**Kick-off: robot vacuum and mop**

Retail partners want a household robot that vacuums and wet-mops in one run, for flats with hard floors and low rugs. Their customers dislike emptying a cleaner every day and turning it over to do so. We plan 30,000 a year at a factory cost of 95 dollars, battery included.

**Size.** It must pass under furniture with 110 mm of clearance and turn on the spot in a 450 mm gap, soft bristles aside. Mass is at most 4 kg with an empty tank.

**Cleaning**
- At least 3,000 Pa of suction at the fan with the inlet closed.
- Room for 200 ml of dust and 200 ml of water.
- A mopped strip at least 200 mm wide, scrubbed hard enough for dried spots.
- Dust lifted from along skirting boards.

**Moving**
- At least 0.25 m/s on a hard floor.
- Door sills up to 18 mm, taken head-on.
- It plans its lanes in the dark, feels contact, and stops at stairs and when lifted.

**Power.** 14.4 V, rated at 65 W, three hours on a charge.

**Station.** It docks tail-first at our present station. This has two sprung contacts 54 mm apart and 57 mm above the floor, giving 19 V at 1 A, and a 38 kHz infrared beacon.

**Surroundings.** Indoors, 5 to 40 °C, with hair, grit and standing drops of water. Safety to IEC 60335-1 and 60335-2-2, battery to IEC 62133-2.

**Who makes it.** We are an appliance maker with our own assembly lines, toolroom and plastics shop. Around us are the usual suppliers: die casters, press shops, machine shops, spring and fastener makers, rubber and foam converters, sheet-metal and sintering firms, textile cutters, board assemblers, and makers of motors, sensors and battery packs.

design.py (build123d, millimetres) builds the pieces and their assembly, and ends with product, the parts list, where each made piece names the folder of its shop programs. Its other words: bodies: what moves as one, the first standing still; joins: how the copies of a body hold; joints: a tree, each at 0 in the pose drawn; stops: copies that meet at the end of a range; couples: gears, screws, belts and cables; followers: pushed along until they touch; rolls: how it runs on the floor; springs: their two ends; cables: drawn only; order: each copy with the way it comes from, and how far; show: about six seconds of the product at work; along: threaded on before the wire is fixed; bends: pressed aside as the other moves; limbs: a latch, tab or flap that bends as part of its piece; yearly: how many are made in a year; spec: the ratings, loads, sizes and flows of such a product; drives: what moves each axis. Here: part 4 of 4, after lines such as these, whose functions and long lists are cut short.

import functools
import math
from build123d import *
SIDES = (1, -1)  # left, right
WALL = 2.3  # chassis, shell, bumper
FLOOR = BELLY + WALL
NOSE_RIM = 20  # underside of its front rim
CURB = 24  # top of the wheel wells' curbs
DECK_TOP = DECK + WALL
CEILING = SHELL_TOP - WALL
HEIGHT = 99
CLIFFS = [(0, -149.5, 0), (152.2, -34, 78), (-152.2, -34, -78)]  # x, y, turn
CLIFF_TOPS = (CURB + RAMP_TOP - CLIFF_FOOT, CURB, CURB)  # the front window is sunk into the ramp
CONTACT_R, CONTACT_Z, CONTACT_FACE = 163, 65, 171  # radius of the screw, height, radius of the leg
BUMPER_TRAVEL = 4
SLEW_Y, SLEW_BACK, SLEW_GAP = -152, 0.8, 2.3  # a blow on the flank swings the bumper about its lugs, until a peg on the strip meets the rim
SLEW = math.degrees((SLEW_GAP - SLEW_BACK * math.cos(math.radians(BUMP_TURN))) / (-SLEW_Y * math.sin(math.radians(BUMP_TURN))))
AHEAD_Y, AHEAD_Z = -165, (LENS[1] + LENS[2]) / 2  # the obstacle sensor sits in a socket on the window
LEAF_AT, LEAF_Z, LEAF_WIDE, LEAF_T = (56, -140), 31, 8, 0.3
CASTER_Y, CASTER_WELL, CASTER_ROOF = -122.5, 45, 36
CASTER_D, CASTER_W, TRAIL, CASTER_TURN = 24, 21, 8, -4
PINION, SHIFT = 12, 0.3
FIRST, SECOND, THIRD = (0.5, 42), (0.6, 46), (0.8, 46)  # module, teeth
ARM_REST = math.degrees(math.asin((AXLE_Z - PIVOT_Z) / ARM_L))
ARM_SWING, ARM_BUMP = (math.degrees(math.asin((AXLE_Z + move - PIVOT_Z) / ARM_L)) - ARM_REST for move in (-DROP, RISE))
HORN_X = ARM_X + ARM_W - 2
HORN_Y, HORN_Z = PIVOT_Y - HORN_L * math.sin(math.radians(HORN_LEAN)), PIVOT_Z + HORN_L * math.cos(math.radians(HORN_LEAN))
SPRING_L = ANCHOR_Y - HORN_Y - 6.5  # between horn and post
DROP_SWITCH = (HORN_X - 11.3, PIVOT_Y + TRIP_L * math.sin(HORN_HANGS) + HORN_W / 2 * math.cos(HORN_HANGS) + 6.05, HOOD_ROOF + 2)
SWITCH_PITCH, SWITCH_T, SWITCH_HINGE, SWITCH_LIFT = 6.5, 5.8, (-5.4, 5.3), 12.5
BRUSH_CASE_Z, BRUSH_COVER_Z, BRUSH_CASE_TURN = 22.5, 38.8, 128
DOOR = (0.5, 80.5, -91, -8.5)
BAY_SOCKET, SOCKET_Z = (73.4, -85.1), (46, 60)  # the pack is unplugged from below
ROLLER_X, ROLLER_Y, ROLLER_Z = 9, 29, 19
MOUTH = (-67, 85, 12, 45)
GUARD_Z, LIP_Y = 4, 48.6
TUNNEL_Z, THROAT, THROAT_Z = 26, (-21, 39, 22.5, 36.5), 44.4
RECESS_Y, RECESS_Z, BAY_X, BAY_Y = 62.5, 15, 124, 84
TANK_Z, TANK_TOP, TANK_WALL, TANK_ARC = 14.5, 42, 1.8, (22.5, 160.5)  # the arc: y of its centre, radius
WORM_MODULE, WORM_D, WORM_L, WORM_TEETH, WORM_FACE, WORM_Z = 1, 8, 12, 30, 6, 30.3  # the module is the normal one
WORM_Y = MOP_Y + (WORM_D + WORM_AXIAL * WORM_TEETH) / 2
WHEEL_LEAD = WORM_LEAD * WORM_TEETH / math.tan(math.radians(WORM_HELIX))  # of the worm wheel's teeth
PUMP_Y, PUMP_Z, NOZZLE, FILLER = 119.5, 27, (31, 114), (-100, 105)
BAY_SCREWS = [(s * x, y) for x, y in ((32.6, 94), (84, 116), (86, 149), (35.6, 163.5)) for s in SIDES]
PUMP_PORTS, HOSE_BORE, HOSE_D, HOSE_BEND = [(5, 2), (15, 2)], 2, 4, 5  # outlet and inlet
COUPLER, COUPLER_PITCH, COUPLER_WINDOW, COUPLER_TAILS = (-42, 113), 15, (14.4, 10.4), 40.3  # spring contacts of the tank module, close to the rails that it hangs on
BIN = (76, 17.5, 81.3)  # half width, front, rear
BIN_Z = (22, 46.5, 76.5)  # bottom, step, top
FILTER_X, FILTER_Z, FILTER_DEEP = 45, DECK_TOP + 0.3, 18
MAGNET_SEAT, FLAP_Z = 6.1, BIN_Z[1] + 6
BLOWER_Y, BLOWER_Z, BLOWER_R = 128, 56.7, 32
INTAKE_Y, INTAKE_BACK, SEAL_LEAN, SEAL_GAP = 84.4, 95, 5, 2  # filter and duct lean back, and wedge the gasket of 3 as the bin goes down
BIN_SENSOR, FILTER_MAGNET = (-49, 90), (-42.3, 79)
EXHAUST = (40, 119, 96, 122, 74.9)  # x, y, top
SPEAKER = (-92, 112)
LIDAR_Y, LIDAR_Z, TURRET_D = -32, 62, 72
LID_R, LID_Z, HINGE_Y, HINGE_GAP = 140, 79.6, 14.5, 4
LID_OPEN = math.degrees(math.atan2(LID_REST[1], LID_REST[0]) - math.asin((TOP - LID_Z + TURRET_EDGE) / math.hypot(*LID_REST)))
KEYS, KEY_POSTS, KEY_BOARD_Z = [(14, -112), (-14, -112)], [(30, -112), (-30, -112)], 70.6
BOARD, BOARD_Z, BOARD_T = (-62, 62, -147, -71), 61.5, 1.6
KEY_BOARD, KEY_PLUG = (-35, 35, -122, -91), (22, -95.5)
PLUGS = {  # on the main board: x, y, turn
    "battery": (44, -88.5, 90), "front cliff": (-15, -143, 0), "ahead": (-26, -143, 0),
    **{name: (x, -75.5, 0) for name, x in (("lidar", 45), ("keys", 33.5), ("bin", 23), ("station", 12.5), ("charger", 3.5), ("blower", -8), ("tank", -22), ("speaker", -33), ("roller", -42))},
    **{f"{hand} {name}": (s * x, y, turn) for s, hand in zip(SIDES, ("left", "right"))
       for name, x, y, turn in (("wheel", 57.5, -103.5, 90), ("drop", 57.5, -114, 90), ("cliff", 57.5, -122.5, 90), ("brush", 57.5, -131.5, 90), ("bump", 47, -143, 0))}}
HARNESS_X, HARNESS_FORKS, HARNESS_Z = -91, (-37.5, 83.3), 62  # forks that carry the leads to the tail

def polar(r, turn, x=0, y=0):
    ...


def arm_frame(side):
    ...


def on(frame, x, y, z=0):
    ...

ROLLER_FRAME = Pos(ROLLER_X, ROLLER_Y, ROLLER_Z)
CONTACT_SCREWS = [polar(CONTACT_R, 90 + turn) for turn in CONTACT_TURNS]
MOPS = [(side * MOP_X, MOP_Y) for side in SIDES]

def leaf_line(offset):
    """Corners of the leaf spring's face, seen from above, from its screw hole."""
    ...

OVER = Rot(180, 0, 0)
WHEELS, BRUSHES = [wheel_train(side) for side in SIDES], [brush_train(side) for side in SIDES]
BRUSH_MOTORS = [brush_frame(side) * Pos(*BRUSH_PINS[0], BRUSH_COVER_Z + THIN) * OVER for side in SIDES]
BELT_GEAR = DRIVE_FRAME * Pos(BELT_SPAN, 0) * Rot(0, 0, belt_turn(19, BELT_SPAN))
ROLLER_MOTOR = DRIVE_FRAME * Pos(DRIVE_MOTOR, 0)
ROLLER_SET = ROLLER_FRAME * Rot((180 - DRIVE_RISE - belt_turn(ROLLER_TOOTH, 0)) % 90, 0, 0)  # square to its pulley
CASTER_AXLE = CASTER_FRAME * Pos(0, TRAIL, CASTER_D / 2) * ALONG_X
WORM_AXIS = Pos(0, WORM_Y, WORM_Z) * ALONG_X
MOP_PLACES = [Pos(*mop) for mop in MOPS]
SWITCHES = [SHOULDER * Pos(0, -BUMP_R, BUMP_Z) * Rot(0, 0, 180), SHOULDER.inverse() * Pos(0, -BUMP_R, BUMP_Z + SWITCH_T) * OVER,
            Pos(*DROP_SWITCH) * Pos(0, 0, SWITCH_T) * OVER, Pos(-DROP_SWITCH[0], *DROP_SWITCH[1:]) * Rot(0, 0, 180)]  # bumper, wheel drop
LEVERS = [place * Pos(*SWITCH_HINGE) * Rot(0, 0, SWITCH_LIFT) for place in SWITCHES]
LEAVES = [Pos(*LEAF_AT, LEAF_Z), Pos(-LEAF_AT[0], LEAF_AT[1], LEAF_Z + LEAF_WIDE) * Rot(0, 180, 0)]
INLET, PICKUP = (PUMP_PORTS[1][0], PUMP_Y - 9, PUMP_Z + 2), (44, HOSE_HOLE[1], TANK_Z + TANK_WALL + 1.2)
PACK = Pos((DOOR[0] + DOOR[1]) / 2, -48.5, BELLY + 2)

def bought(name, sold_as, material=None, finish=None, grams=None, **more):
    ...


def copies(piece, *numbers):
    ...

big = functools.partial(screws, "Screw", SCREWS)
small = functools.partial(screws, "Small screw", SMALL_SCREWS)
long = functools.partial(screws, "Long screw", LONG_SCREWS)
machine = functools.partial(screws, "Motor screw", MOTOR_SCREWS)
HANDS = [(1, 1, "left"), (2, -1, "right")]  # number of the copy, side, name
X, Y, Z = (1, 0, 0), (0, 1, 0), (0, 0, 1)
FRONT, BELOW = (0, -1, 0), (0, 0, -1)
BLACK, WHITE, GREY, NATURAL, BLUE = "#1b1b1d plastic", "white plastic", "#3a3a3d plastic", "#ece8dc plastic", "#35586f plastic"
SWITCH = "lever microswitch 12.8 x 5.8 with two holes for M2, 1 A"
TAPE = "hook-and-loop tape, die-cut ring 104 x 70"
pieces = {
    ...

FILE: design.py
    **bought("Pack socket", "three-pole panel socket with snap ears, 3 mm pitch, 10 A", "PA6", BLACK, 1), **bought("Pack plug", "three-pole latching plug, 3 mm pitch, 10 A", "PA6", BLACK, 0.6),
    **bought("Pump", "diaphragm water pump 030 with anti-siphon valve, 5 V 1 W", "ABS", WHITE, 16), **bought("Hose tee", "barbed hose tee, 3 mm", "PP", WHITE, 0.2),
    **{name: {"bought": f"silicone hose {HOSE_BORE} x {HOSE_D}, {length} long", "material": "silicone", "finish": "clear", "grams": length / 100, "tube": HOSE_D} for name, length in (("Outlet hose", 8), ("Suction hose", 60), ("Left hose", 48), ("Right hose", 58))},
    **bought("Coupler pads", "sealed four-pole contact pad block, 3 A", "PBT", BLACK, 1.2), **bought("Coupler springs", "four-pole spring contact connector, 3 A", "PBT", BLACK, 1.5),
    **bought("Infrared sensor", "infrared reflective sensor module with plug, 3.3 V", "PBT", BLACK, 1.5), **bought("Speaker", "mylar loudspeaker, 28 mm, 8 ohm, 0.5 W", "steel", "zinc steel", 5.5),
    **bought("Station receiver", "twin 38 kHz infrared receiver module with plug, 3.3 V", "PBT", BLACK, 1.5), **bought("Bin sensor", "Hall switch module with plug, 3.3 V, switches at 1.5 mT", "PBT", BLACK, 0.6),
    **bought("Thermal pad", "self-adhesive silicone thermal pad 40 x 10 x 0.5, 3 W/mK", "silicone", "grey rubber", 0.6),
    **bought("Bay screw", "countersunk thread-forming screw 2.2 x 6.5, stainless", "stainless steel 304", "stainless steel", 0.2, threads=[{"male": True, "d": 2.2, "pitch": -0.8, "from": [0, 0, -0.8], "to": [0, 0, -6.5]}]),
    **bought("Microswitch", SWITCH, "pbt", "black plastic", 0.5), **bought("Microswitch lever", SWITCH, "stainless steel 301", "stainless steel", 0.1),
    **bought("Filter", "pleated HEPA filter cartridge 95 x 27 x 21", "paper", "white", 17),
    **bought("Belt", "timing belt round-tooth 2 mm, 6 wide, endless, 110 long, 55 teeth", "rubber", "black rubber", 0.8, flexible=True),
    **bought("Side brush tuft", "bound tuft of nylon bristles, 63 long", "nylon bristle", "#2e2e2e plastic", 0.5, flexible=True),
    **bought("Bristle strip", "nylon bristle strip, 145 long", "nylon bristle", "#0c0c0c plastic", 2, flexible=True),
    **bought("Hook tape", TAPE, "nylon fabric", "black fabric", 1.6), **bought("Loop tape", TAPE, "nylon fabric", "white fabric", 1.6),
    **bought("Mop chenille", "polyester chenille cloth, ring of 125 x 39", "fabric", "white fabric", 22, flexible=True),
    **bought("Axle bush", "sintered bronze bush 5 x 9 x 5", "sintered bronze", "bronze", 1.45), **bought("Shaft bush", "sintered bronze bush 8 x 12 x 8", "sintered bronze", "bronze", 3.3),
    **bought("Roller bush", "sintered bronze bush 3 x 6 x 6", "sintered bronze", "bronze", 0.8), **bought("Worm bush", "sintered bronze bush 3 x 6 x 4", "sintered bronze", "bronze", 0.55),
    **bought("Lip seal", "single-lip NBR wiper seal 10 x 16 x 4", "rubber NBR", "black rubber", 0.8),
    **bought("Bearing inner ring", "BEARING 6800"), **bought("Bearing outer ring", "BEARING 6800"),
    **bought("Lid magnet", "MAGNET 6x1.5"), **bought("Bin magnet", "MAGNET 6x1.5"), **bought("Filter magnet", "MAGNET 3x8"), **bought("Mop magnet", "MAGNET 7x3"),
    **bought("Arm pin", "ISO2338 2x14"), **bought("Short pin", "ISO2338 2x10"), **bought("Long pin", "ISO2338 2x16"), **bought("Caster pin", "ISO2338 3x28"), **bought("Roller pin", "ISO2338 3x20"),
    **bought("Axle clip", "DIN6799 3.2", flexible=True), **bought("Stem clip", "DIN6799 4", flexible=True),
    **bought("Screw", "TAPPING 2.9x9.5"), **bought("Small screw", "TAPPING 2.2x6.5"), **bought("Long screw", "TAPPING 2.2x9.5"),
    **bought("Mop drive screw", "TAPPING 2.9x13"), **bought("Switch screw", "TAPPING 2x10"), **bought("Anchor washer", "ISO7089 M3"),
    **bought("Motor screw", "ISO7045 M2x4"), **bought("Roller motor screw", "ISO7045 M2.5x4")}
for name in ("Screw", "Small screw"):
    pieces[name]["finish"] = "blackened steel"


def hinge(name, parent, place, axis, **more):
    return {"name": name, "type": "hinge", "on": parent, "moves": name, "at": on(place, 0, 0), "axis": axis, **more}


def way(place):
    return tuple(Vector(on(place, 0, 0, 1)) - Vector(on(place, 0, 0)))


def step(names, origin=None, travel=40, **more):
    return {"put": names if isinstance(names, list) else [names], **({"from": origin, "travel": travel} if origin else {}), **more}


def group(name, *steps):
    return {"group": name, "steps": list(steps)}


# Tank module, guard, roller, side brushes and mops come off by hand; each is listed with the body that carries it
bodies = {
    "frame": [], "bumper": ["Bumper-1", "Bumper strip-1", "Bumper buffer-1", "Bumper window-1", "Infrared sensor-4", *small("strip")], "lid": ["Lid-1", *copies("Lid magnet", 1, 2)],
    "bin": ["Dust bin-1", "Bin cover-1", "Bin flap-1", "Filter-1", "Filter magnet-1", *copies("Bin magnet", 1, 2)], "lidar": ["Lidar head-1"], "blower": ["Blower impeller-1"],
    "caster swivel": ["Caster fork-1", "Caster stem-1", "Stem clip-1", "Caster pin-1"], "caster roller": ["Caster roller-1"],
    "roller": ["Roller pulley-1", "Roller core-1", "Roller drive cap-1", "Roller end cap-1", "Roller pin-1", *copies("Roller blade", 1, 2), *copies("Bristle strip", 1, 2)],
    "belt gear": ["Belt gear-1"], "roller rotor": ["Roller rotor-1", "Roller pinion-1"], "mop rotor": ["Mop rotor-1", "Right-hand worm-1", "Left-hand worm-1"]}
joints = [
    {"name": "bumper", "type": "turn-slide", "on": "frame", "moves": "bumper", "at": (0, SLEW_Y, NOSE_RIM), "axis": Y, "about": Z,
     "range": {"slide": [0, BUMPER_TRAVEL], "turn": [-SLEW, SLEW]}, "after": {"bumper.slide": SLEW_BACK}},
    hinge("lid", "frame", Pos(0, HINGE_Y, LID_Z), X, range=[0, LID_OPEN], holds_by="hand"),  # magnets hold the lid shut and the bin down
    {"name": "bin", "type": "slide", "on": "frame", "moves": "bin", "at": (0, 50, BIN_Z[2]), "axis": Z, "range": [0, 65], "comes_out": True, "holds_by": "hand", "after": {"lid": LID_OPEN}},
    hinge("lidar", "frame", Pos(0, LIDAR_Y, LIDAR_Z + 10), Z), hinge("blower", "frame", Pos(0, BLOWER_Y, BLOWER_Z + 16), Z),
    hinge("caster swivel", "frame", Pos(0, CASTER_Y, CASTER_ROOF + 4), Z), hinge("caster roller", "caster swivel", CASTER_AXLE, way(CASTER_AXLE)),
    hinge("roller", "frame", ROLLER_FRAME, X), hinge("belt gear", "frame", BELT_GEAR * Pos(0, 0, 8), X), hinge("roller rotor", "frame", ROLLER_MOTOR, X), hinge("mop rotor", "frame", WORM_AXIS, X)]
couples = [
    {"follows": "belt gear", "drive": "roller", "between": ["Belt gear-1", "Roller pulley-1"], "belt": "Belt-1"},
    {"follows": "roller rotor", "drive": "belt gear", "ratio": -FIRST[1] / PINION, "between": ["Roller pinion-1", "Belt gear-1"]},
    {"follows": "left mop", "drive": "mop rotor", "ratio": 1 / WORM_TEETH, "between": ["Worm wheel-1", "Right-hand worm-1"]},
    {"follows": "right mop", "drive": "mop rotor", "ratio": -1 / WORM_TEETH, "between": ["Left-hand worm wheel-1", "Left-hand worm-1"]}]
drives = [
    {"joint": "roller", "by": ["Roller motor-1", "Roller rotor-1"], "rated": 0.055, "peak": 0.25, "speed": 6800},  # 10 mN m x 6.56 x 0.85
    {"joint": "mop rotor", "by": ["Mop motor-1", "Mop rotor-1"], "rated": 0.017, "peak": 0.045, "speed": 32400},  # 17 mN m x 30 x 0.59 / 2 = 0.15 N m, at 180 rpm, on each mop
    {"joint": "lidar", "by": ["Lidar base-1", "Lidar head-1"], "rated": 0.005, "peak": 0.01, "speed": 1800},
    {"joint": "blower", "by": ["Blower-1", "Blower impeller-1"], "rated": 0.009, "peak": 0.02, "speed": 156000}]  # 24 W at the shaft
stops = [{"joint": f"bumper.{move}", "at": at, "between": ["Bumper strip-1", "Chassis-1"]} for move, ends in joints[0]["range"].items() for at in ends] + [
    {"joint": "lid", "at": at, "between": ["Lid-1", stop]} for at, stop in ((0, "Upper shell-1"), (LID_OPEN, "Turret cap-1"))] + [{"joint": "bin", "at": 0, "between": ["Dust bin-1", "Upper shell-1"]}]
joins = [
    ["Left vent-1", "Upper shell-1", "weld"], ["Right vent-1", "Upper shell-1", "weld"], ["Tank lid-1", "Water tank-1", "weld"],  # ultrasonic
    *[[f"Lid magnet-{n}", host, "glue"] for n, host in zip((1, 2, 3, 4), ("Lid-1", "Lid-1", "Upper shell-1", "Upper shell-1"))],
    *[[f"Bin magnet-{n}", host, "glue"] for n, host in zip((1, 2, 3, 4), ("Dust bin-1", "Dust bin-1", "Roller housing-1", "Roller housing-1"))],
    ["Speaker-1", "Chassis-1", "glue"], ["Battery foam-1", "Chassis-1", "glue"], ["Pack socket-1", "Chassis-1", "snap"],
    ["Pack plug-1", "Pack socket-1", "press"],  # it latches
    ["Keypad-1", "Upper shell-1", "press"],
    *[[f"Sensor window-{n}", "Chassis-1", "glue"] for n in (1, 2, 3, 4)], *[[f"Infrared sensor-{n}", f"Sensor window-{n}", "glue"] for n in (1, 2, 3)],
    ["Infrared sensor-4", "Bumper window-1", "glue"], ["Station receiver-1", "Sensor window-4", "glue"], ["Bin sensor-1", "Chassis-1", "glue"], ["Filter magnet-1", "Filter-1", "glue"],
    ["Bumper buffer-1", "Bumper-1", "glue"], ["Bumper window-1", "Bumper-1", "glue"], ["Caster stem-1", "Caster fork-1", "press"], ["Caster pin-1", "Caster fork-1", "snap"], ["Stem clip-1", "Caster stem-1", "snap"],
    ["Roller guard-1", "Chassis-1", "snap"], ["Guard lip-1", "Roller guard-1", "glue"], ["Roller pinion-1", "Roller rotor-1", "press"], ["Long pin-3", "Roller gearcase-1", "press"], ["Shaft bush-3", "Roller gearcase-1", "press"],
    *[[name, "Roller core-1", "glue"] for name in ("Roller drive cap-1", "Roller end cap-1", *copies("Roller blade", 1, 2), *copies("Bristle strip", 1, 2))],
    ["Roller pin-1", "Roller end cap-1", "press"], ["Roller bush-1", "Roller bearing block-1", "press"],
    ["Bin cover-1", "Dust bin-1", "snap"], ["Bin flap-1", "Dust bin-1", "glue"], ["Throat gasket-1", "Roller housing-1", "glue"], ["Filter gasket-1", "Intake duct-1", "glue"], ["Silencer foam-1", "Exhaust duct-1", "glue"],
    ["Tank lid-1", "Chassis-1", "snap"], ["Tank plug-1", "Tank lid-1", "press"], ["Pump-1", "Water tank-1", "glue"],
    ["Outlet hose-1", "Pump-1", "press"], ["Outlet hose-1", "Hose tee-1", "press"], ["Suction hose-1", "Pump-1", "press"], ["Suction hose-1", "Water tank-1", "press"], *[[hose, barb, "press"] for hose in ("Left hose-1", "Right hose-1") for barb in ("Hose tee-1", "Water tank-1")],
    ["Coupler pads-1", "Bay cover-1", "glue"], ["Thermal pad-1", "Bay cover-1", "glue"], ["Bay gasket-1", "Tank lid-1", "glue"], *[[gasket, "Water tank-1", "glue"] for gasket in copies("Boss gasket", 1, 2)],
    ["Right-hand worm-1", "Mop rotor-1", "press"], ["Left-hand worm-1", "Mop rotor-1", "press"]]
followers, springs = [], []
order = [
    step("Chassis-1"), step(copies("Sensor window", 1, 2, 3, 4), Z), step(copies("Infrared sensor", 1, 2, 3), Z), step("Station receiver-1", FRONT, 15),
    group("caster wheel", step("Caster roller-1"), step("Caster pin-1", way(CASTER_AXLE))),
    group("caster", step("Caster fork-1"), step("Caster stem-1", BELOW, 50), step("@caster wheel", BELOW)), step("@caster", BELOW, 50), step("Stem clip-1", (*polar(-1, CASTER_TURN), 0), 12),
    step(copies("Leaf spring", 1, 2), Z), step(small("leaves"), Z)]
for n, side, hand in HANDS:
    out, inward, cap = (side, 0, 0), (-side, 0, 0), hand.capitalize()
    axle, second, first, motor = WHEELS[n - 1]
    arm, cover, housing = f"{cap} wheel arm-1", f"{cap} arm cover-1", f"{cap} wheel housing-1"
    pins, bushes, tufts = copies("Arm pin", 2 * n - 1, 2 * n), copies("Axle bush", 2 * n - 1, 2 * n), copies("Side brush tuft", 3 * n - 2, 3 * n - 1, 3 * n)
    inner, outer = copies("Bearing inner ring", 2 * n - 1, 2 * n), copies("Bearing outer ring", 2 * n - 1, 2 * n)
    worm_wheel = "Worm wheel-1" if side > 0 else "Left-hand worm wheel-1"
    bodies |= {
        f"{hand} arm": [arm, cover, f"Wheel motor-{n}", *pins, *bushes, *long(f"{hand} arm"), *machine(f"{hand} arm")],
        f"{hand} wheel": [f"{piece}-{n}" for piece in ("Axle", "Axle gear", "Wheel hub", "Tyre", "Axle clip")],
        f"{hand} second gear": [f"Second gear-{n}"], f"{hand} first gear": [f"First gear-{n}"], f"{hand} wheel rotor": [f"Wheel rotor-{n}", f"Pinion-{n}"],
        f"{hand} brush": [f"Brush shaft-{n}", f"Side brush hub-{n}", *tufts], f"{hand} lower gear": [f"Lower brush gear-{n}"], f"{hand} upper gear": [f"Upper brush gear-{n}"],
        f"{hand} brush rotor": [f"Brush rotor-{n}", f"Pinion-{n + 2}"],
        f"{hand} mop": [*inner, worm_wheel, *[f"{piece}-{n}" for piece in ("Mop magnet", "Mop stub", "Mop disc", "Hook tape", "Loop tape", "Mop cloth", "Mop chenille")]],
        f"{hand} bump switch": [f"Microswitch lever-{n}"], f"{hand} drop switch": [f"Microswitch lever-{n + 2}"]}
    joints += [
        hinge(f"{hand} arm", "frame", motor, X, range=[ARM_SWING, ARM_BUMP], lifted=True), hinge(f"{hand} wheel", f"{hand} arm", axle, X),
        *[hinge(f"{hand} {name}", f"{hand} arm", place, X) for name, place in (("second gear", second * Pos(0, 0, 7)), ("first gear", first * Pos(0, 0, 7)), ("wheel rotor", motor))],
        *[hinge(f"{hand} {name}", "frame", place, Z) for name, place in zip(("lower gear", "upper gear", "brush rotor"), BRUSHES[n - 1][1:])],
        hinge(f"{hand} brush", "frame", BRUSHES[n - 1][0] * Pos(0, 0, BRUSH_CASE_Z), Z), hinge(f"{hand} mop", "frame", MOP_PLACES[n - 1] * Pos(0, 0, WORM_Z), Z),
        hinge(f"{hand} bump switch", "frame", LEVERS[n - 1] * Pos(0, 0, SWITCH_T / 2), way(LEVERS[n - 1] * OVER), range=[0, 10.5]),
        hinge(f"{hand} drop switch", "frame", LEVERS[n + 1] * Pos(0, 0, SWITCH_T / 2), way(LEVERS[n + 1] * OVER), range=[0, 10.5])]
    couples += [{"follows": f"{hand} {follower}", "drive": f"{hand} {driver}", "ratio": -stage[1] / PINION, "between": between} for follower, driver, stage, between in (
        ("second gear", "wheel", THIRD, [f"Second gear-{n}", f"Axle gear-{n}"]), ("first gear", "second gear", SECOND, [f"First gear-{n}", f"Second gear-{n}"]),
        ("wheel rotor", "first gear", FIRST, [f"Pinion-{n}", f"First gear-{n}"]), ("lower gear", "brush", FIRST, [f"Lower brush gear-{n}", f"Brush shaft-{n}"]),
        ("upper gear", "lower gear", FIRST, [f"Upper brush gear-{n}", f"Lower brush gear-{n}"]), ("brush rotor", "upper gear", FIRST, [f"Pinion-{n + 2}", f"Upper brush gear-{n}"]))]
    drives += [{"joint": f"{hand} wheel", "by": [f"Wheel motor-{n}", f"Wheel rotor-{n}"], "rated": 0.25, "peak": 0.7, "speed": 500},  # 6.5 mN m x 51.4 x 0.76
               {"joint": f"{hand} brush", "by": [f"Brush motor-{n}", f"Brush rotor-{n}"], "rated": 0.04, "peak": 0.12, "speed": 900}]  # 1.3 mN m x 42.9 x 0.76
    stops += [{"joint": f"{hand} arm", "at": at, "between": [cover, housing]} for at in (ARM_SWING, ARM_BUMP)]
    followers += [{"joint": f"{hand} bump switch", "between": [f"Microswitch lever-{n}", "Bumper-1"], "toward": -1}, {"joint": f"{hand} drop switch", "between": [f"Microswitch lever-{n + 2}", cover], "toward": -1}]
    springs += [{"copy": f"Wheel spring-{n}", "from": [f"{hand} arm", (side * HORN_X, HORN_Y + 4, HORN_Z)], "to": ["frame", (side * HORN_X, HORN_Y + 4 + SPRING_L, HORN_Z)]},
                {"copy": f"Leaf spring-{n}", "from": ["frame", on(LEAVES[n - 1], *leaf_line(0)[0], LEAF_WIDE / 2)], "to": ["bumper", on(LEAVES[n - 1], *leaf_line(0)[2], LEAF_WIDE / 2)]}]
    joins += [[a, b, "press"] for a, b in (
        (bushes[0], arm), (bushes[1], cover), (pins[0], arm), (pins[1], arm), (f"Pinion-{n}", f"Wheel rotor-{n}"), (f"Axle gear-{n}", f"Axle-{n}"), (f"Wheel hub-{n}", f"Axle-{n}"),
        (f"Pinion-{n + 2}", f"Brush rotor-{n}"), (f"Short pin-{n}", f"Brush gearcase-{n}"), (f"Long pin-{n}", f"Brush gearcase-{n}"), (f"Shaft bush-{n}", f"Brush gearcase-{n}"), (f"Side brush hub-{n}", f"Brush shaft-{n}"),
        (f"Lip seal-{n}", "Mop gearcase-1"), (inner[0], worm_wheel), (inner[1], worm_wheel),
        (outer[0], "Mop gearcase-1"), (outer[1], "Mop gear cover-1"))]
    joins += [[f"Tyre-{n}", f"Wheel hub-{n}", "overmould"], [f"Axle clip-{n}", f"Axle-{n}", "snap"], [f"Felt ring-{n}", f"Brush gearcase-{n}", "glue"], *[[f"Side brush hub-{n}", tuft, "overmould"] for tuft in tufts],
              [f"Mop disc-{n}", f"Mop stub-{n}", "overmould"], [f"Mop stub-{n}", f"Mop magnet-{n}", "magnet"], [f"Mop magnet-{n}", worm_wheel, "snap"],
              [f"Hook tape-{n}", f"Mop disc-{n}", "glue"], [f"Loop tape-{n}", f"Mop cloth-{n}", "sew"], [f"Mop chenille-{n}", f"Mop cloth-{n}", "sew"]]
    order += [
        step([f"Microswitch-{n}", f"Microswitch lever-{n}"], Z), step(f"Switch screw-{n}", Z),
        group(f"{hand} axle", step(f"Axle-{n}"), step(f"Axle gear-{n}", out)), group(f"{hand} cover", step(cover), step(bushes[1], inward)),
        group(f"{hand} wheel", step(f"Wheel hub-{n}"), step(f"Tyre-{n}", out)),
        group(f"{hand} arm", step(arm), step([bushes[0], *pins], out), step([f"Wheel motor-{n}", f"Wheel rotor-{n}"], inward), step([*machine(f"{hand} arm"), f"Pinion-{n}"], out),
              step([f"First gear-{n}"], out), step(f"@{hand} axle", out), step(f"Second gear-{n}", out), step(f"@{hand} cover", out), step(long(f"{hand} arm"), out),
              step(f"@{hand} wheel", inward), step(f"Axle clip-{n}", path=[(0, *polar(-5, ARM_REST)), (-side * 10, 0, 0)])),
        step(f"@{hand} arm", Z, 80), step(housing, Z, 70), step(big(f"{hand} housing"), Z, 60), step([f"Microswitch-{n + 2}", f"Microswitch lever-{n + 2}"], Z),
        step(f"Switch screw-{n + 2}", Z), step(f"Wheel spring-{n}", Z), step(f"Anchor washer-{n}", Z), step(small("anchors")[n - 1], Z),
        group(f"{hand} brush motor", step(f"Brush gear cover-{n}"), step([f"Brush motor-{n}", f"Brush rotor-{n}"], Z), step([*machine(f"{hand} brush"), f"Pinion-{n + 2}"], BELOW)),
        group(f"{hand} brush drive", step(f"Brush gearcase-{n}"), step([f"Shaft bush-{n}", f"Short pin-{n}", f"Long pin-{n}"], Z), step(f"Brush shaft-{n}", Z), step(f"Lower brush gear-{n}", Z),
              step(f"Upper brush gear-{n}", Z), step(f"@{hand} brush motor", Z), step(small(f"{hand} brush"), Z), step(f"Felt ring-{n}", BELOW)),
        step(f"@{hand} brush drive", Z, 70), step(big(f"{hand} brush"), Z, 50),
        group(f"{hand} side brush", step(tufts), step(f"Side brush hub-{n}", Z)),
        group(f"{hand} worm wheel", step(worm_wheel), step(f"Mop magnet-{n}", Z), step([inner[0], outer[0]], BELOW), step([inner[1], outer[1]], Z)),
        group(f"{hand} mop", step(f"Mop stub-{n}"), step(f"Mop disc-{n}", BELOW), step([f"Hook tape-{n}", f"Loop tape-{n}"], BELOW), step(f"Mop cloth-{n}", BELOW), step(f"Mop chenille-{n}", BELOW))]
order += [
    group("roller drive", step("Roller gearcase-1"), step("Shaft bush-3", X), step("Long pin-3", (-1, 0, 0)), step(["Roller motor-1", "Roller rotor-1"], X), step([*copies("Roller motor screw", 1, 2), "Roller pinion-1"], (-1, 0, 0)),
          step(["Belt gear-1", "Roller pulley-1"], (-1, 0, 0)), step("Belt-1", (-1, 0, 0)), step("Roller gear cover-1", (-1, 0, 0)), step(small("roller drive"), (-1, 0, 0))),
    step("@roller drive", Z, 70), step(big("roller drive"), Z, 50), step("Roller housing-1", Z, 60), step(big("roller housing"), Z, 50), step(["Throat gasket-1", *copies("Bin magnet", 3, 4)], Z),
    step(["Coupler springs-1", "Speaker-1", "Pack socket-1", "Bin sensor-1"], Z), step(small("coupler"), Z),
    step("Intake duct-1", Z), step(big("intake"), Z), step("Filter gasket-1", Z), step(["Blower-1", "Blower impeller-1"], Z), step(big("blower"), Z),
    group("exhaust", step("Exhaust duct-1"), step("Silencer foam-1", BELOW)), step("@exhaust", Z), step(big("exhaust"), Z), step(copies("Charging contact", 1, 2), Z), step(big("contacts"), Z),
    step("Main board-1", Z), step(big("board"), Z), step(["Lidar base-1", "Lidar head-1"], Z), step(big("lidar"), Z),
    group("lid", step("Lid-1"), step(copies("Lid magnet", 1, 2), BELOW)),
    group("top", step("Top cover-1"), step("Turret cap-1", Z), step(long("turret"), BELOW)),
    group("bin", step("Dust bin-1"), step(copies("Bin magnet", 1, 2), BELOW), step("Bin flap-1", Z),
          group("filter", step("Filter-1"), step("Filter magnet-1", BELOW)), step("@filter", Z), step("Bin cover-1", Z)),
    group("shell", step("Upper shell-1"), step("Left vent-1", (-1, 0, 0), 15), step("Right vent-1", X, 15), step(copies("Lid magnet", 3, 4), Z),
          step("Keypad-1", BELOW), step("Key board-1", BELOW), step(small("keys"), BELOW), step("@bin", Z, 70), step("@lid", Z), step("@top", Z), step(small("cover"), BELOW)),
    group("bumper", step("Bumper-1"), step("Bumper window-1", Y, 15), step("Infrared sensor-4", Y, 15), step("Bumper buffer-1", FRONT)), step("@bumper", Z, 90), step("Bumper strip-1", BELOW), step(small("strip"), BELOW),
    step("@shell", Z, 90), step(big("shell"), BELOW, 70),  # on the line the bin goes in after the shell, through the open lid
    step(["Battery foam-1", "Pack plug-1"], BELOW, 60), step("Battery-1", BELOW, 60), step("Battery door-1", path=[(0, 3, -1), (0, 0, -30)], turn={"at": (0, DOOR[2], FLOOR), "axis": X, "angle": -12}), step(big("door"), BELOW),
    group("roller", step("Roller core-1"), *[step(strip, way(ROLLER_SET * Rot(90 * k, 0, 0))) for k, strip in enumerate(("Bristle strip-1", "Roller blade-1", "Bristle strip-2", "Roller blade-2"))],
          step("Roller drive cap-1", (-1, 0, 0)), step("Roller end cap-1", X), step("Roller pin-1", X), step("Roller bush-1", X), step("Roller bearing block-1", X)),
    step("@roller", path=[(6, 0, -0.7), (0, 0, -50)], turn={"at": (-62.6, ROLLER_Y, ROLLER_Z), "axis": Y, "angle": 6.5}),

    group("guard", step("Roller guard-1"), step("Guard lip-1", BELOW)), step("@guard", path=[(0, -3.5, 0), (0, 0, -30)], turn={"at": (0, RECESS_Y, RECESS_Z + WALL), "axis": X, "angle": 22}),
    group("mop motor", step(["Mop motor-1", "Mop rotor-1"]), step("Right-hand worm-1", X), step("Left-hand worm-1", (-1, 0, 0)), step("Worm bush-1", X), step("Worm bush-2", (-1, 0, 0))),
    group("tank", step("Water tank-1"), group("pump", step("Pump-1"), step("Outlet hose-1", FRONT), step("Hose tee-1", FRONT)), step("@pump", Z),
          step(["Suction hose-1", "Left hose-1", "Right hose-1"], in_place="threaded"), step("Tank lid-1", Z), step("Tank plug-1", Z),
          step(copies("Boss gasket", 1, 2), Z), step("Mop gearcase-1", Z), step(copies("Lip seal", 1, 2), Z), step("@mop motor", Z),
          *[step(f"@{hand} worm wheel", Z, lead=side * WHEEL_LEAD, at=(*MOPS[n - 1], WORM_Z)) for n, side, hand in HANDS], step("Mop gear cover-1", Z),
          step(copies("Mop drive screw", 1, 2, 3, 4), Z), step("Bay gasket-1", Z),
          group("bay cover", step("Bay cover-1"), step(["Coupler pads-1", "Thermal pad-1"], BELOW)), step("@bay cover", Z), step(copies("Bay screw", *range(1, len(BAY_SCREWS) + 1)), Z)),
    step("@tank", Y, 120), *[step(f"@{hand} {part}", BELOW) for part in ("side brush", "mop") for _, _, hand in HANDS]]


POLE_X, POLE_Y, POLE_Z = (-1.25, 0, 0), (0, -1.25, 0), (0, 0, -1.25)  # toward a plug's first pin


def course(bend, *corners):
    """Points and directions along straight runs, bent at each corner."""
    corners = [Vector(corner) for corner in corners]
    runs = [b - a for a, b in zip(corners, corners[1:])]
    points = [(corners[0], runs[0])]
    for corner, before, after in zip(corners[1:], runs, runs[1:]):
        setback = min(bend * math.tan(math.radians(before.get_angle(after)) / 2), 0.9 * (corner - points[-1][0]).length, after.length * (0.9 if after is runs[-1] else 0.5))
        points += [(corner - before.normalized() * setback, before), (corner + after.normalized() * setback, after)]
    return [(point, run.normalized()) for point, run in [*points, (corners[-1], runs[-1])]]


def core(d, finish, points, ends_on="frame"):
    return {"d": d, "finish": f"{finish} rubber", "through": [[ends_on if k >= len(points) - 2 else "frame", tuple(point), tuple(run)] for k, (point, run) in enumerate(points)]}


def twin(d, *corners, start, end=None, tags=(), ends_on="frame"):
    """A red and a black core side by side. start, end: from the middle of a plug to a pole; or each core bends off to its own tag."""
    points = course(7 * d, *corners)
    aside, last, asides = Vector(start).normalized(), points[0][1], []
    for _, run in points:
        aside = aside - (last + run) * aside.dot(run) / (1 + last.dot(run))
        asides.append(aside * 0.6 * d)
        last = run
    asides[0] = Vector(start)
    if end:
        spread = 2 if (points[-1][0] - points[-2][0]).length < 3 else 1  # in the last bend, if the plug follows at once
        asides[-spread:] = [Vector(end) * math.copysign(1, aside.dot(Vector(end)))] * spread
    cores = [[(point + offset * side, run) for (point, run), offset in zip(points, asides)] for side in SIDES]
    for tag, way_of_core in zip(sorted(map(Vector, tags), key=lambda tag: -tag.dot(aside)), cores):
        chord = (tag - way_of_core[-1][0]).normalized()
        way_of_core.append((tag, chord * 2 * chord.dot(last) - last))
    return [core(d, finish, way_of_core, ends_on) for finish, way_of_core in zip(("red", "black"), cores)]


def riser(plug, d, shift=0):
    """A lead's way up from its plug on the main board."""
    x, y, _ = PLUGS[plug]
    return (x + shift, y, BOARD_Z + BOARD_T), (x + shift, y, CEILING - 0.4 - d / 2)


def lead(plug, d, *corners, side=1, tags=(), **more):
    """Corners and tags are those of the left side."""
    sided = lambda points: [(side * x, y, z) for x, y, z in points]
    return twin(d, *riser(plug, 2 * d), *sided(corners), start=POLE_Y if PLUGS[plug][2] else POLE_X, tags=sided(tags), **more)


def harness(across, high):
    """A lead's place in the forks."""
    return [(HARNESS_X + across, y, HARNESS_Z + high) for y in (-66 + 2 * across, HARNESS_FORKS[1] + 10)]


# Rails: VBAT, 14.4 V from the pack through the 8 A fuse, feeds only the charger and two switches; off, the robot draws under 0.1 mA.
#   VSYS, behind a 1 A fuse and the latch that the power key closes and the controller holds, or straight from the station:
#   5 V, 1.5 A from the step-down converter, and 3.3 V, 0.6 A from the regulator.
#   VMOT, 2 A mean and 4.5 A at full power: the power key, either hanging wheel and the watchdog each cut it, without the controller.
#   19 V, 1 A from the station's contacts to the charger, which starts by itself on a flat pack.
# Load or sensor         driver or input                             plug    cable
#   wheel motors         two H-bridges on VMOT, held to 0.8 A        2 A     "wheel": motor, motor, 3.3 V, Hall signal, ground
#   side brush motors    a low-side switch each, 0.5 A; 1.5 A fuse   3 A     "brush"
#   roller motor         H-bridge, held to 3 A; trips on a short     3 A     "roller"
#   mop motor            H-bridge, held to 2.2 A; trips on a short   3 A     "tank", then the spring coupler and two short leads;
#   pump                 high-side switch on 5 V; 0.5 A fuse                 its blades are dead unless the robot mops
#   blower               its own driver on VMOT, 2.5 A; 3 A fuse     3 A     "blower": VMOT, ground, speed, tacho
#   lidar                5 V, serial input of the navigation module  2 A     "lidar"
#   infrared sensors     3.3 V, analogue inputs                              "cliff" (three), "ahead"
#   station receiver     3.3 V, two pulse inputs                             "station"
#   bin sensor           3.3 V, input                                        "bin"
#   microswitches        inputs; a hanging wheel cuts VMOT                   "bump", "drop"
#   keys, loudspeaker    inputs, amplifier on 5 V                            "keys", "speaker"
cables = [
    *twin(2, (PLUGS["battery"][0] + 4, PLUGS["battery"][1], 67), (*BAY_SOCKET, 68), (*BAY_SOCKET, SOCKET_Z[1]), start=(0, -3.96, 0), end=(0, 1.2, 0)),
    *twin(2, (*BAY_SOCKET, SOCKET_Z[0] - 7), (*BAY_SOCKET, 30), (PACK.position.X + 28, -83, 23), start=(-2, 0, 0), end=(0, 0, 2.5)),  # the pack's lead is 80 long and folds into this corner
    *lead("lidar", 1, (47, -60, 72), (47, -49, 72), end=POLE_X),
    *lead("keys", 0.8, (20, -81, 73), (-44, -80, 73), (-44, -89, 73.4), (KEY_PLUG[0], -86, 73.6), (*KEY_PLUG, KEY_BOARD_Z + BOARD_T + 0.6), end=POLE_X),  # a loop, so that the shell lifts clear to be unplugged
    *lead("roller", 1.4, (-42, -60, 72), (-42.5, -45, 48), (-42.5, -32, 43), tags=[on(ROLLER_MOTOR, 0, side * 9.2, -40) for side in SIDES]),
    *lead("front cliff", 0.8, (-9, -155, 70), (0, -152, 48), (0, -149.5, CLIFF_TOPS[0] + 12), (0, -149.5, CLIFF_TOPS[0] + 6), end=POLE_X),
    *lead("ahead", 0.8, (-26, -151.5, 73), (-17, -152, 56), (-9, -134, 52), (0, -140, AHEAD_Z), (0, AHEAD_Y + 6, AHEAD_Z), end=POLE_X, ends_on="bumper"),  # a loop gives with the bumper
    *lead("speaker", 0.8, *harness(-2, 2), (SPEAKER[0], 108, 65), (*SPEAKER, 58.5), tags=[(SPEAKER[0] + side * 6, SPEAKER[1], DECK_TOP + 3.8) for side in SIDES]),
    *lead("tank", 1.2, *harness(2, 2), (-72, COUPLER[1], 65), (*COUPLER, 65), (*COUPLER, DECK_TOP + 5), end=POLE_X),
    *lead("blower", 1.2, *harness(2, 5.5), (-50, 128, 74.7), (-22, 132, 74.7), end=POLE_Y),
    *lead("station", 0.8, *harness(-2, 5), (-72, 132, 60), (-50, 158, 55), (-27, 157.2, 52.1), (-14, 157.2, 52.1), (-5, 159.5, 52.1), end=POLE_Z),
    *lead("bin", 0.8, *harness(0, 11), (-62, 99, 72), (*BIN_SENSOR, 68), (*BIN_SENSOR, DECK_TOP + 10), end=POLE_Y),
    core(1.6, "red", course(5.6, *riser("charger", 1.6, -1.5), *harness(-2, 8), (-62, 146, 69), (CONTACT_SCREWS[0][0] - 5, CONTACT_SCREWS[0][1] - 2, CONTACT_Z + 1.2))),
    core(1.6, "black", course(5.6, *riser("charger", 1.6, 1.5), *harness(2, 8.5), (-48, 151, 71), (-18, 164, 71), (10, 165, 69.5), (CONTACT_SCREWS[1][0] - 5, CONTACT_SCREWS[1][1] + 2, CONTACT_Z + 1.2))),
    *twin(1.2, (COUPLER[0], COUPLER[1] + 4, COUPLER_TAILS), (COUPLER[0], WORM_Y, COUPLER_TAILS + 0.5), (-33, WORM_Y, COUPLER_TAILS + 0.5), start=POLE_X, tags=[on(WORM_AXIS, -12, side * 8.5, -23.5) for side in SIDES]),
    *twin(0.8, (COUPLER[0] + 5, COUPLER[1] + 4, COUPLER_TAILS), (-33, 127, 41), (-34, PUMP_Y, PUMP_Z), (-26, PUMP_Y, PUMP_Z), start=POLE_X, tags=[(-20, PUMP_Y + side * 3, PUMP_Z) for side in SIDES])]
for n, side, hand in HANDS:
    socket, terminals = on(arm_frame(1), -8.6, 0, -36.8), lambda switch: [on(switch, x, -5, SWITCH_T / 2) for x in (-5.08, 0)]
    cables += [
        *lead(f"{hand} wheel", 1, (83, -88, 71), (84, socket[1] - 4, 64), (83.5, *socket[1:]), socket, side=side, end=(0, 0, 2), ends_on=f"{hand} arm"),
        *lead(f"{hand} drop", 0.8, (68, -105, 74), (92, -50, 68), (104, DROP_SWITCH[1] + 7, 70), (117, DROP_SWITCH[1] + 7, 70), side=side, tags=terminals(SWITCHES[2])),
        *lead(f"{hand} cliff", 0.8, (77, -122, 73), (96, -60, 72), (120, -41, 73.5), (139, -35, 74), (149, -34, 72), (*CLIFFS[1][:2], 50), (*CLIFFS[1][:2], CURB + 6), side=side, end=POLE_Y),
        *lead(f"{hand} brush", 1, (76, -129, 71), (88, -118, 70), side=side, tags=[on(BRUSH_MOTORS[0], 0, y, -21) for y in (8.1, -8.1)]),
        *lead(f"{hand} bump", 0.8, (64, -133, 75), (92, -110, 74.5), (108, -88, 68), on(SWITCHES[0], -2.5, -17, 14), on(SWITCHES[0], -2.5, -16, SWITCH_T / 2), on(SWITCHES[0], -2.5, -10.5, SWITCH_T / 2), side=side, tags=terminals(SWITCHES[0]))]

product = {
    "name": "Robot vacuum and mop", "yearly": 30000, "pieces": pieces, "bodies": bodies, "joins": joins, "joints": joints, "stops": stops, "couples": couples, "followers": followers,
    "springs": springs, "drives": drives, "cables": cables, "order": order,
    "limbs": [{"name": "flap", "of": "Bin flap-1", "box": [(THROAT[0] - 2, THROAT[2] - 1, FLAP_Z - 1), (THROAT[1] + 2, THROAT[3] + 2, FLAP_Z + 1.5)], "at": (0, THROAT[2] - 1, FLAP_Z + 0.5), "axis": X, "range": [0, 70]}],  # glued along its front edge; the air lifts it
    "bends": [["Leaf spring-1", "Bumper-1"], ["Leaf spring-2", "Bumper-1"], copies("Mop chenille", 1, 2)],
    "rolls": {"along": FRONT, "wheels": [["left wheel", "Tyre-1"], ["right wheel", "Tyre-2"], ["caster roller", "Caster roller-1"]]},
    "show": [{"move": {"roll": 300, "left brush": -720, "right brush": 720, "roller": 2160, "mop rotor": 720 * WORM_TEETH, "lidar": 1440, "blower": 3600}, "seconds": 3, "steady": True},
             {"move": {"bumper.slide": BUMPER_TRAVEL}, "seconds": 0.3}, {"move": {"roll": 220, "bumper.slide": 0, "mop rotor": 1080 * WORM_TEETH, "lidar": 1800}, "seconds": 1},
             {"move": {"bumper.slide": SLEW_BACK, "bumper.turn": SLEW}, "seconds": 0.2}, {"move": {"bumper.slide": 0, "bumper.turn": 0}, "seconds": 0.2},
             {"move": {"lid": LID_OPEN}, "seconds": 0.8}, {"move": {"bin": 65}, "seconds": 0.9}],
    "spec": {"size": [None, None, HEIGHT], "grams": 3500, "volts": 14.4, "watts": 65, "run_hours": 3,
             "flows": [{"of": "water", "bar": 0.3, "in": (*PICKUP[:2], PICKUP[2] + 1), "out": (side * NOZZLE[0], NOZZLE[1], TANK_Z + 0.5), "bore": 1} for side in SIDES] + [
                 {"of": "air", "in": (ROLLER_X + 30, MOUTH[2] + 3, GUARD_Z + 1), "out": (0, BIN[2] - FILTER_DEEP - 3, 58), "open": {"flap": 70}, "bore": 5},
                 {"of": "air", "in": (0, INTAKE_Y + 5, 58), "out": (EXHAUST[1] - 15, (EXHAUST[2] + EXHAUST[3]) / 2, 60), "bore": 5}]}}
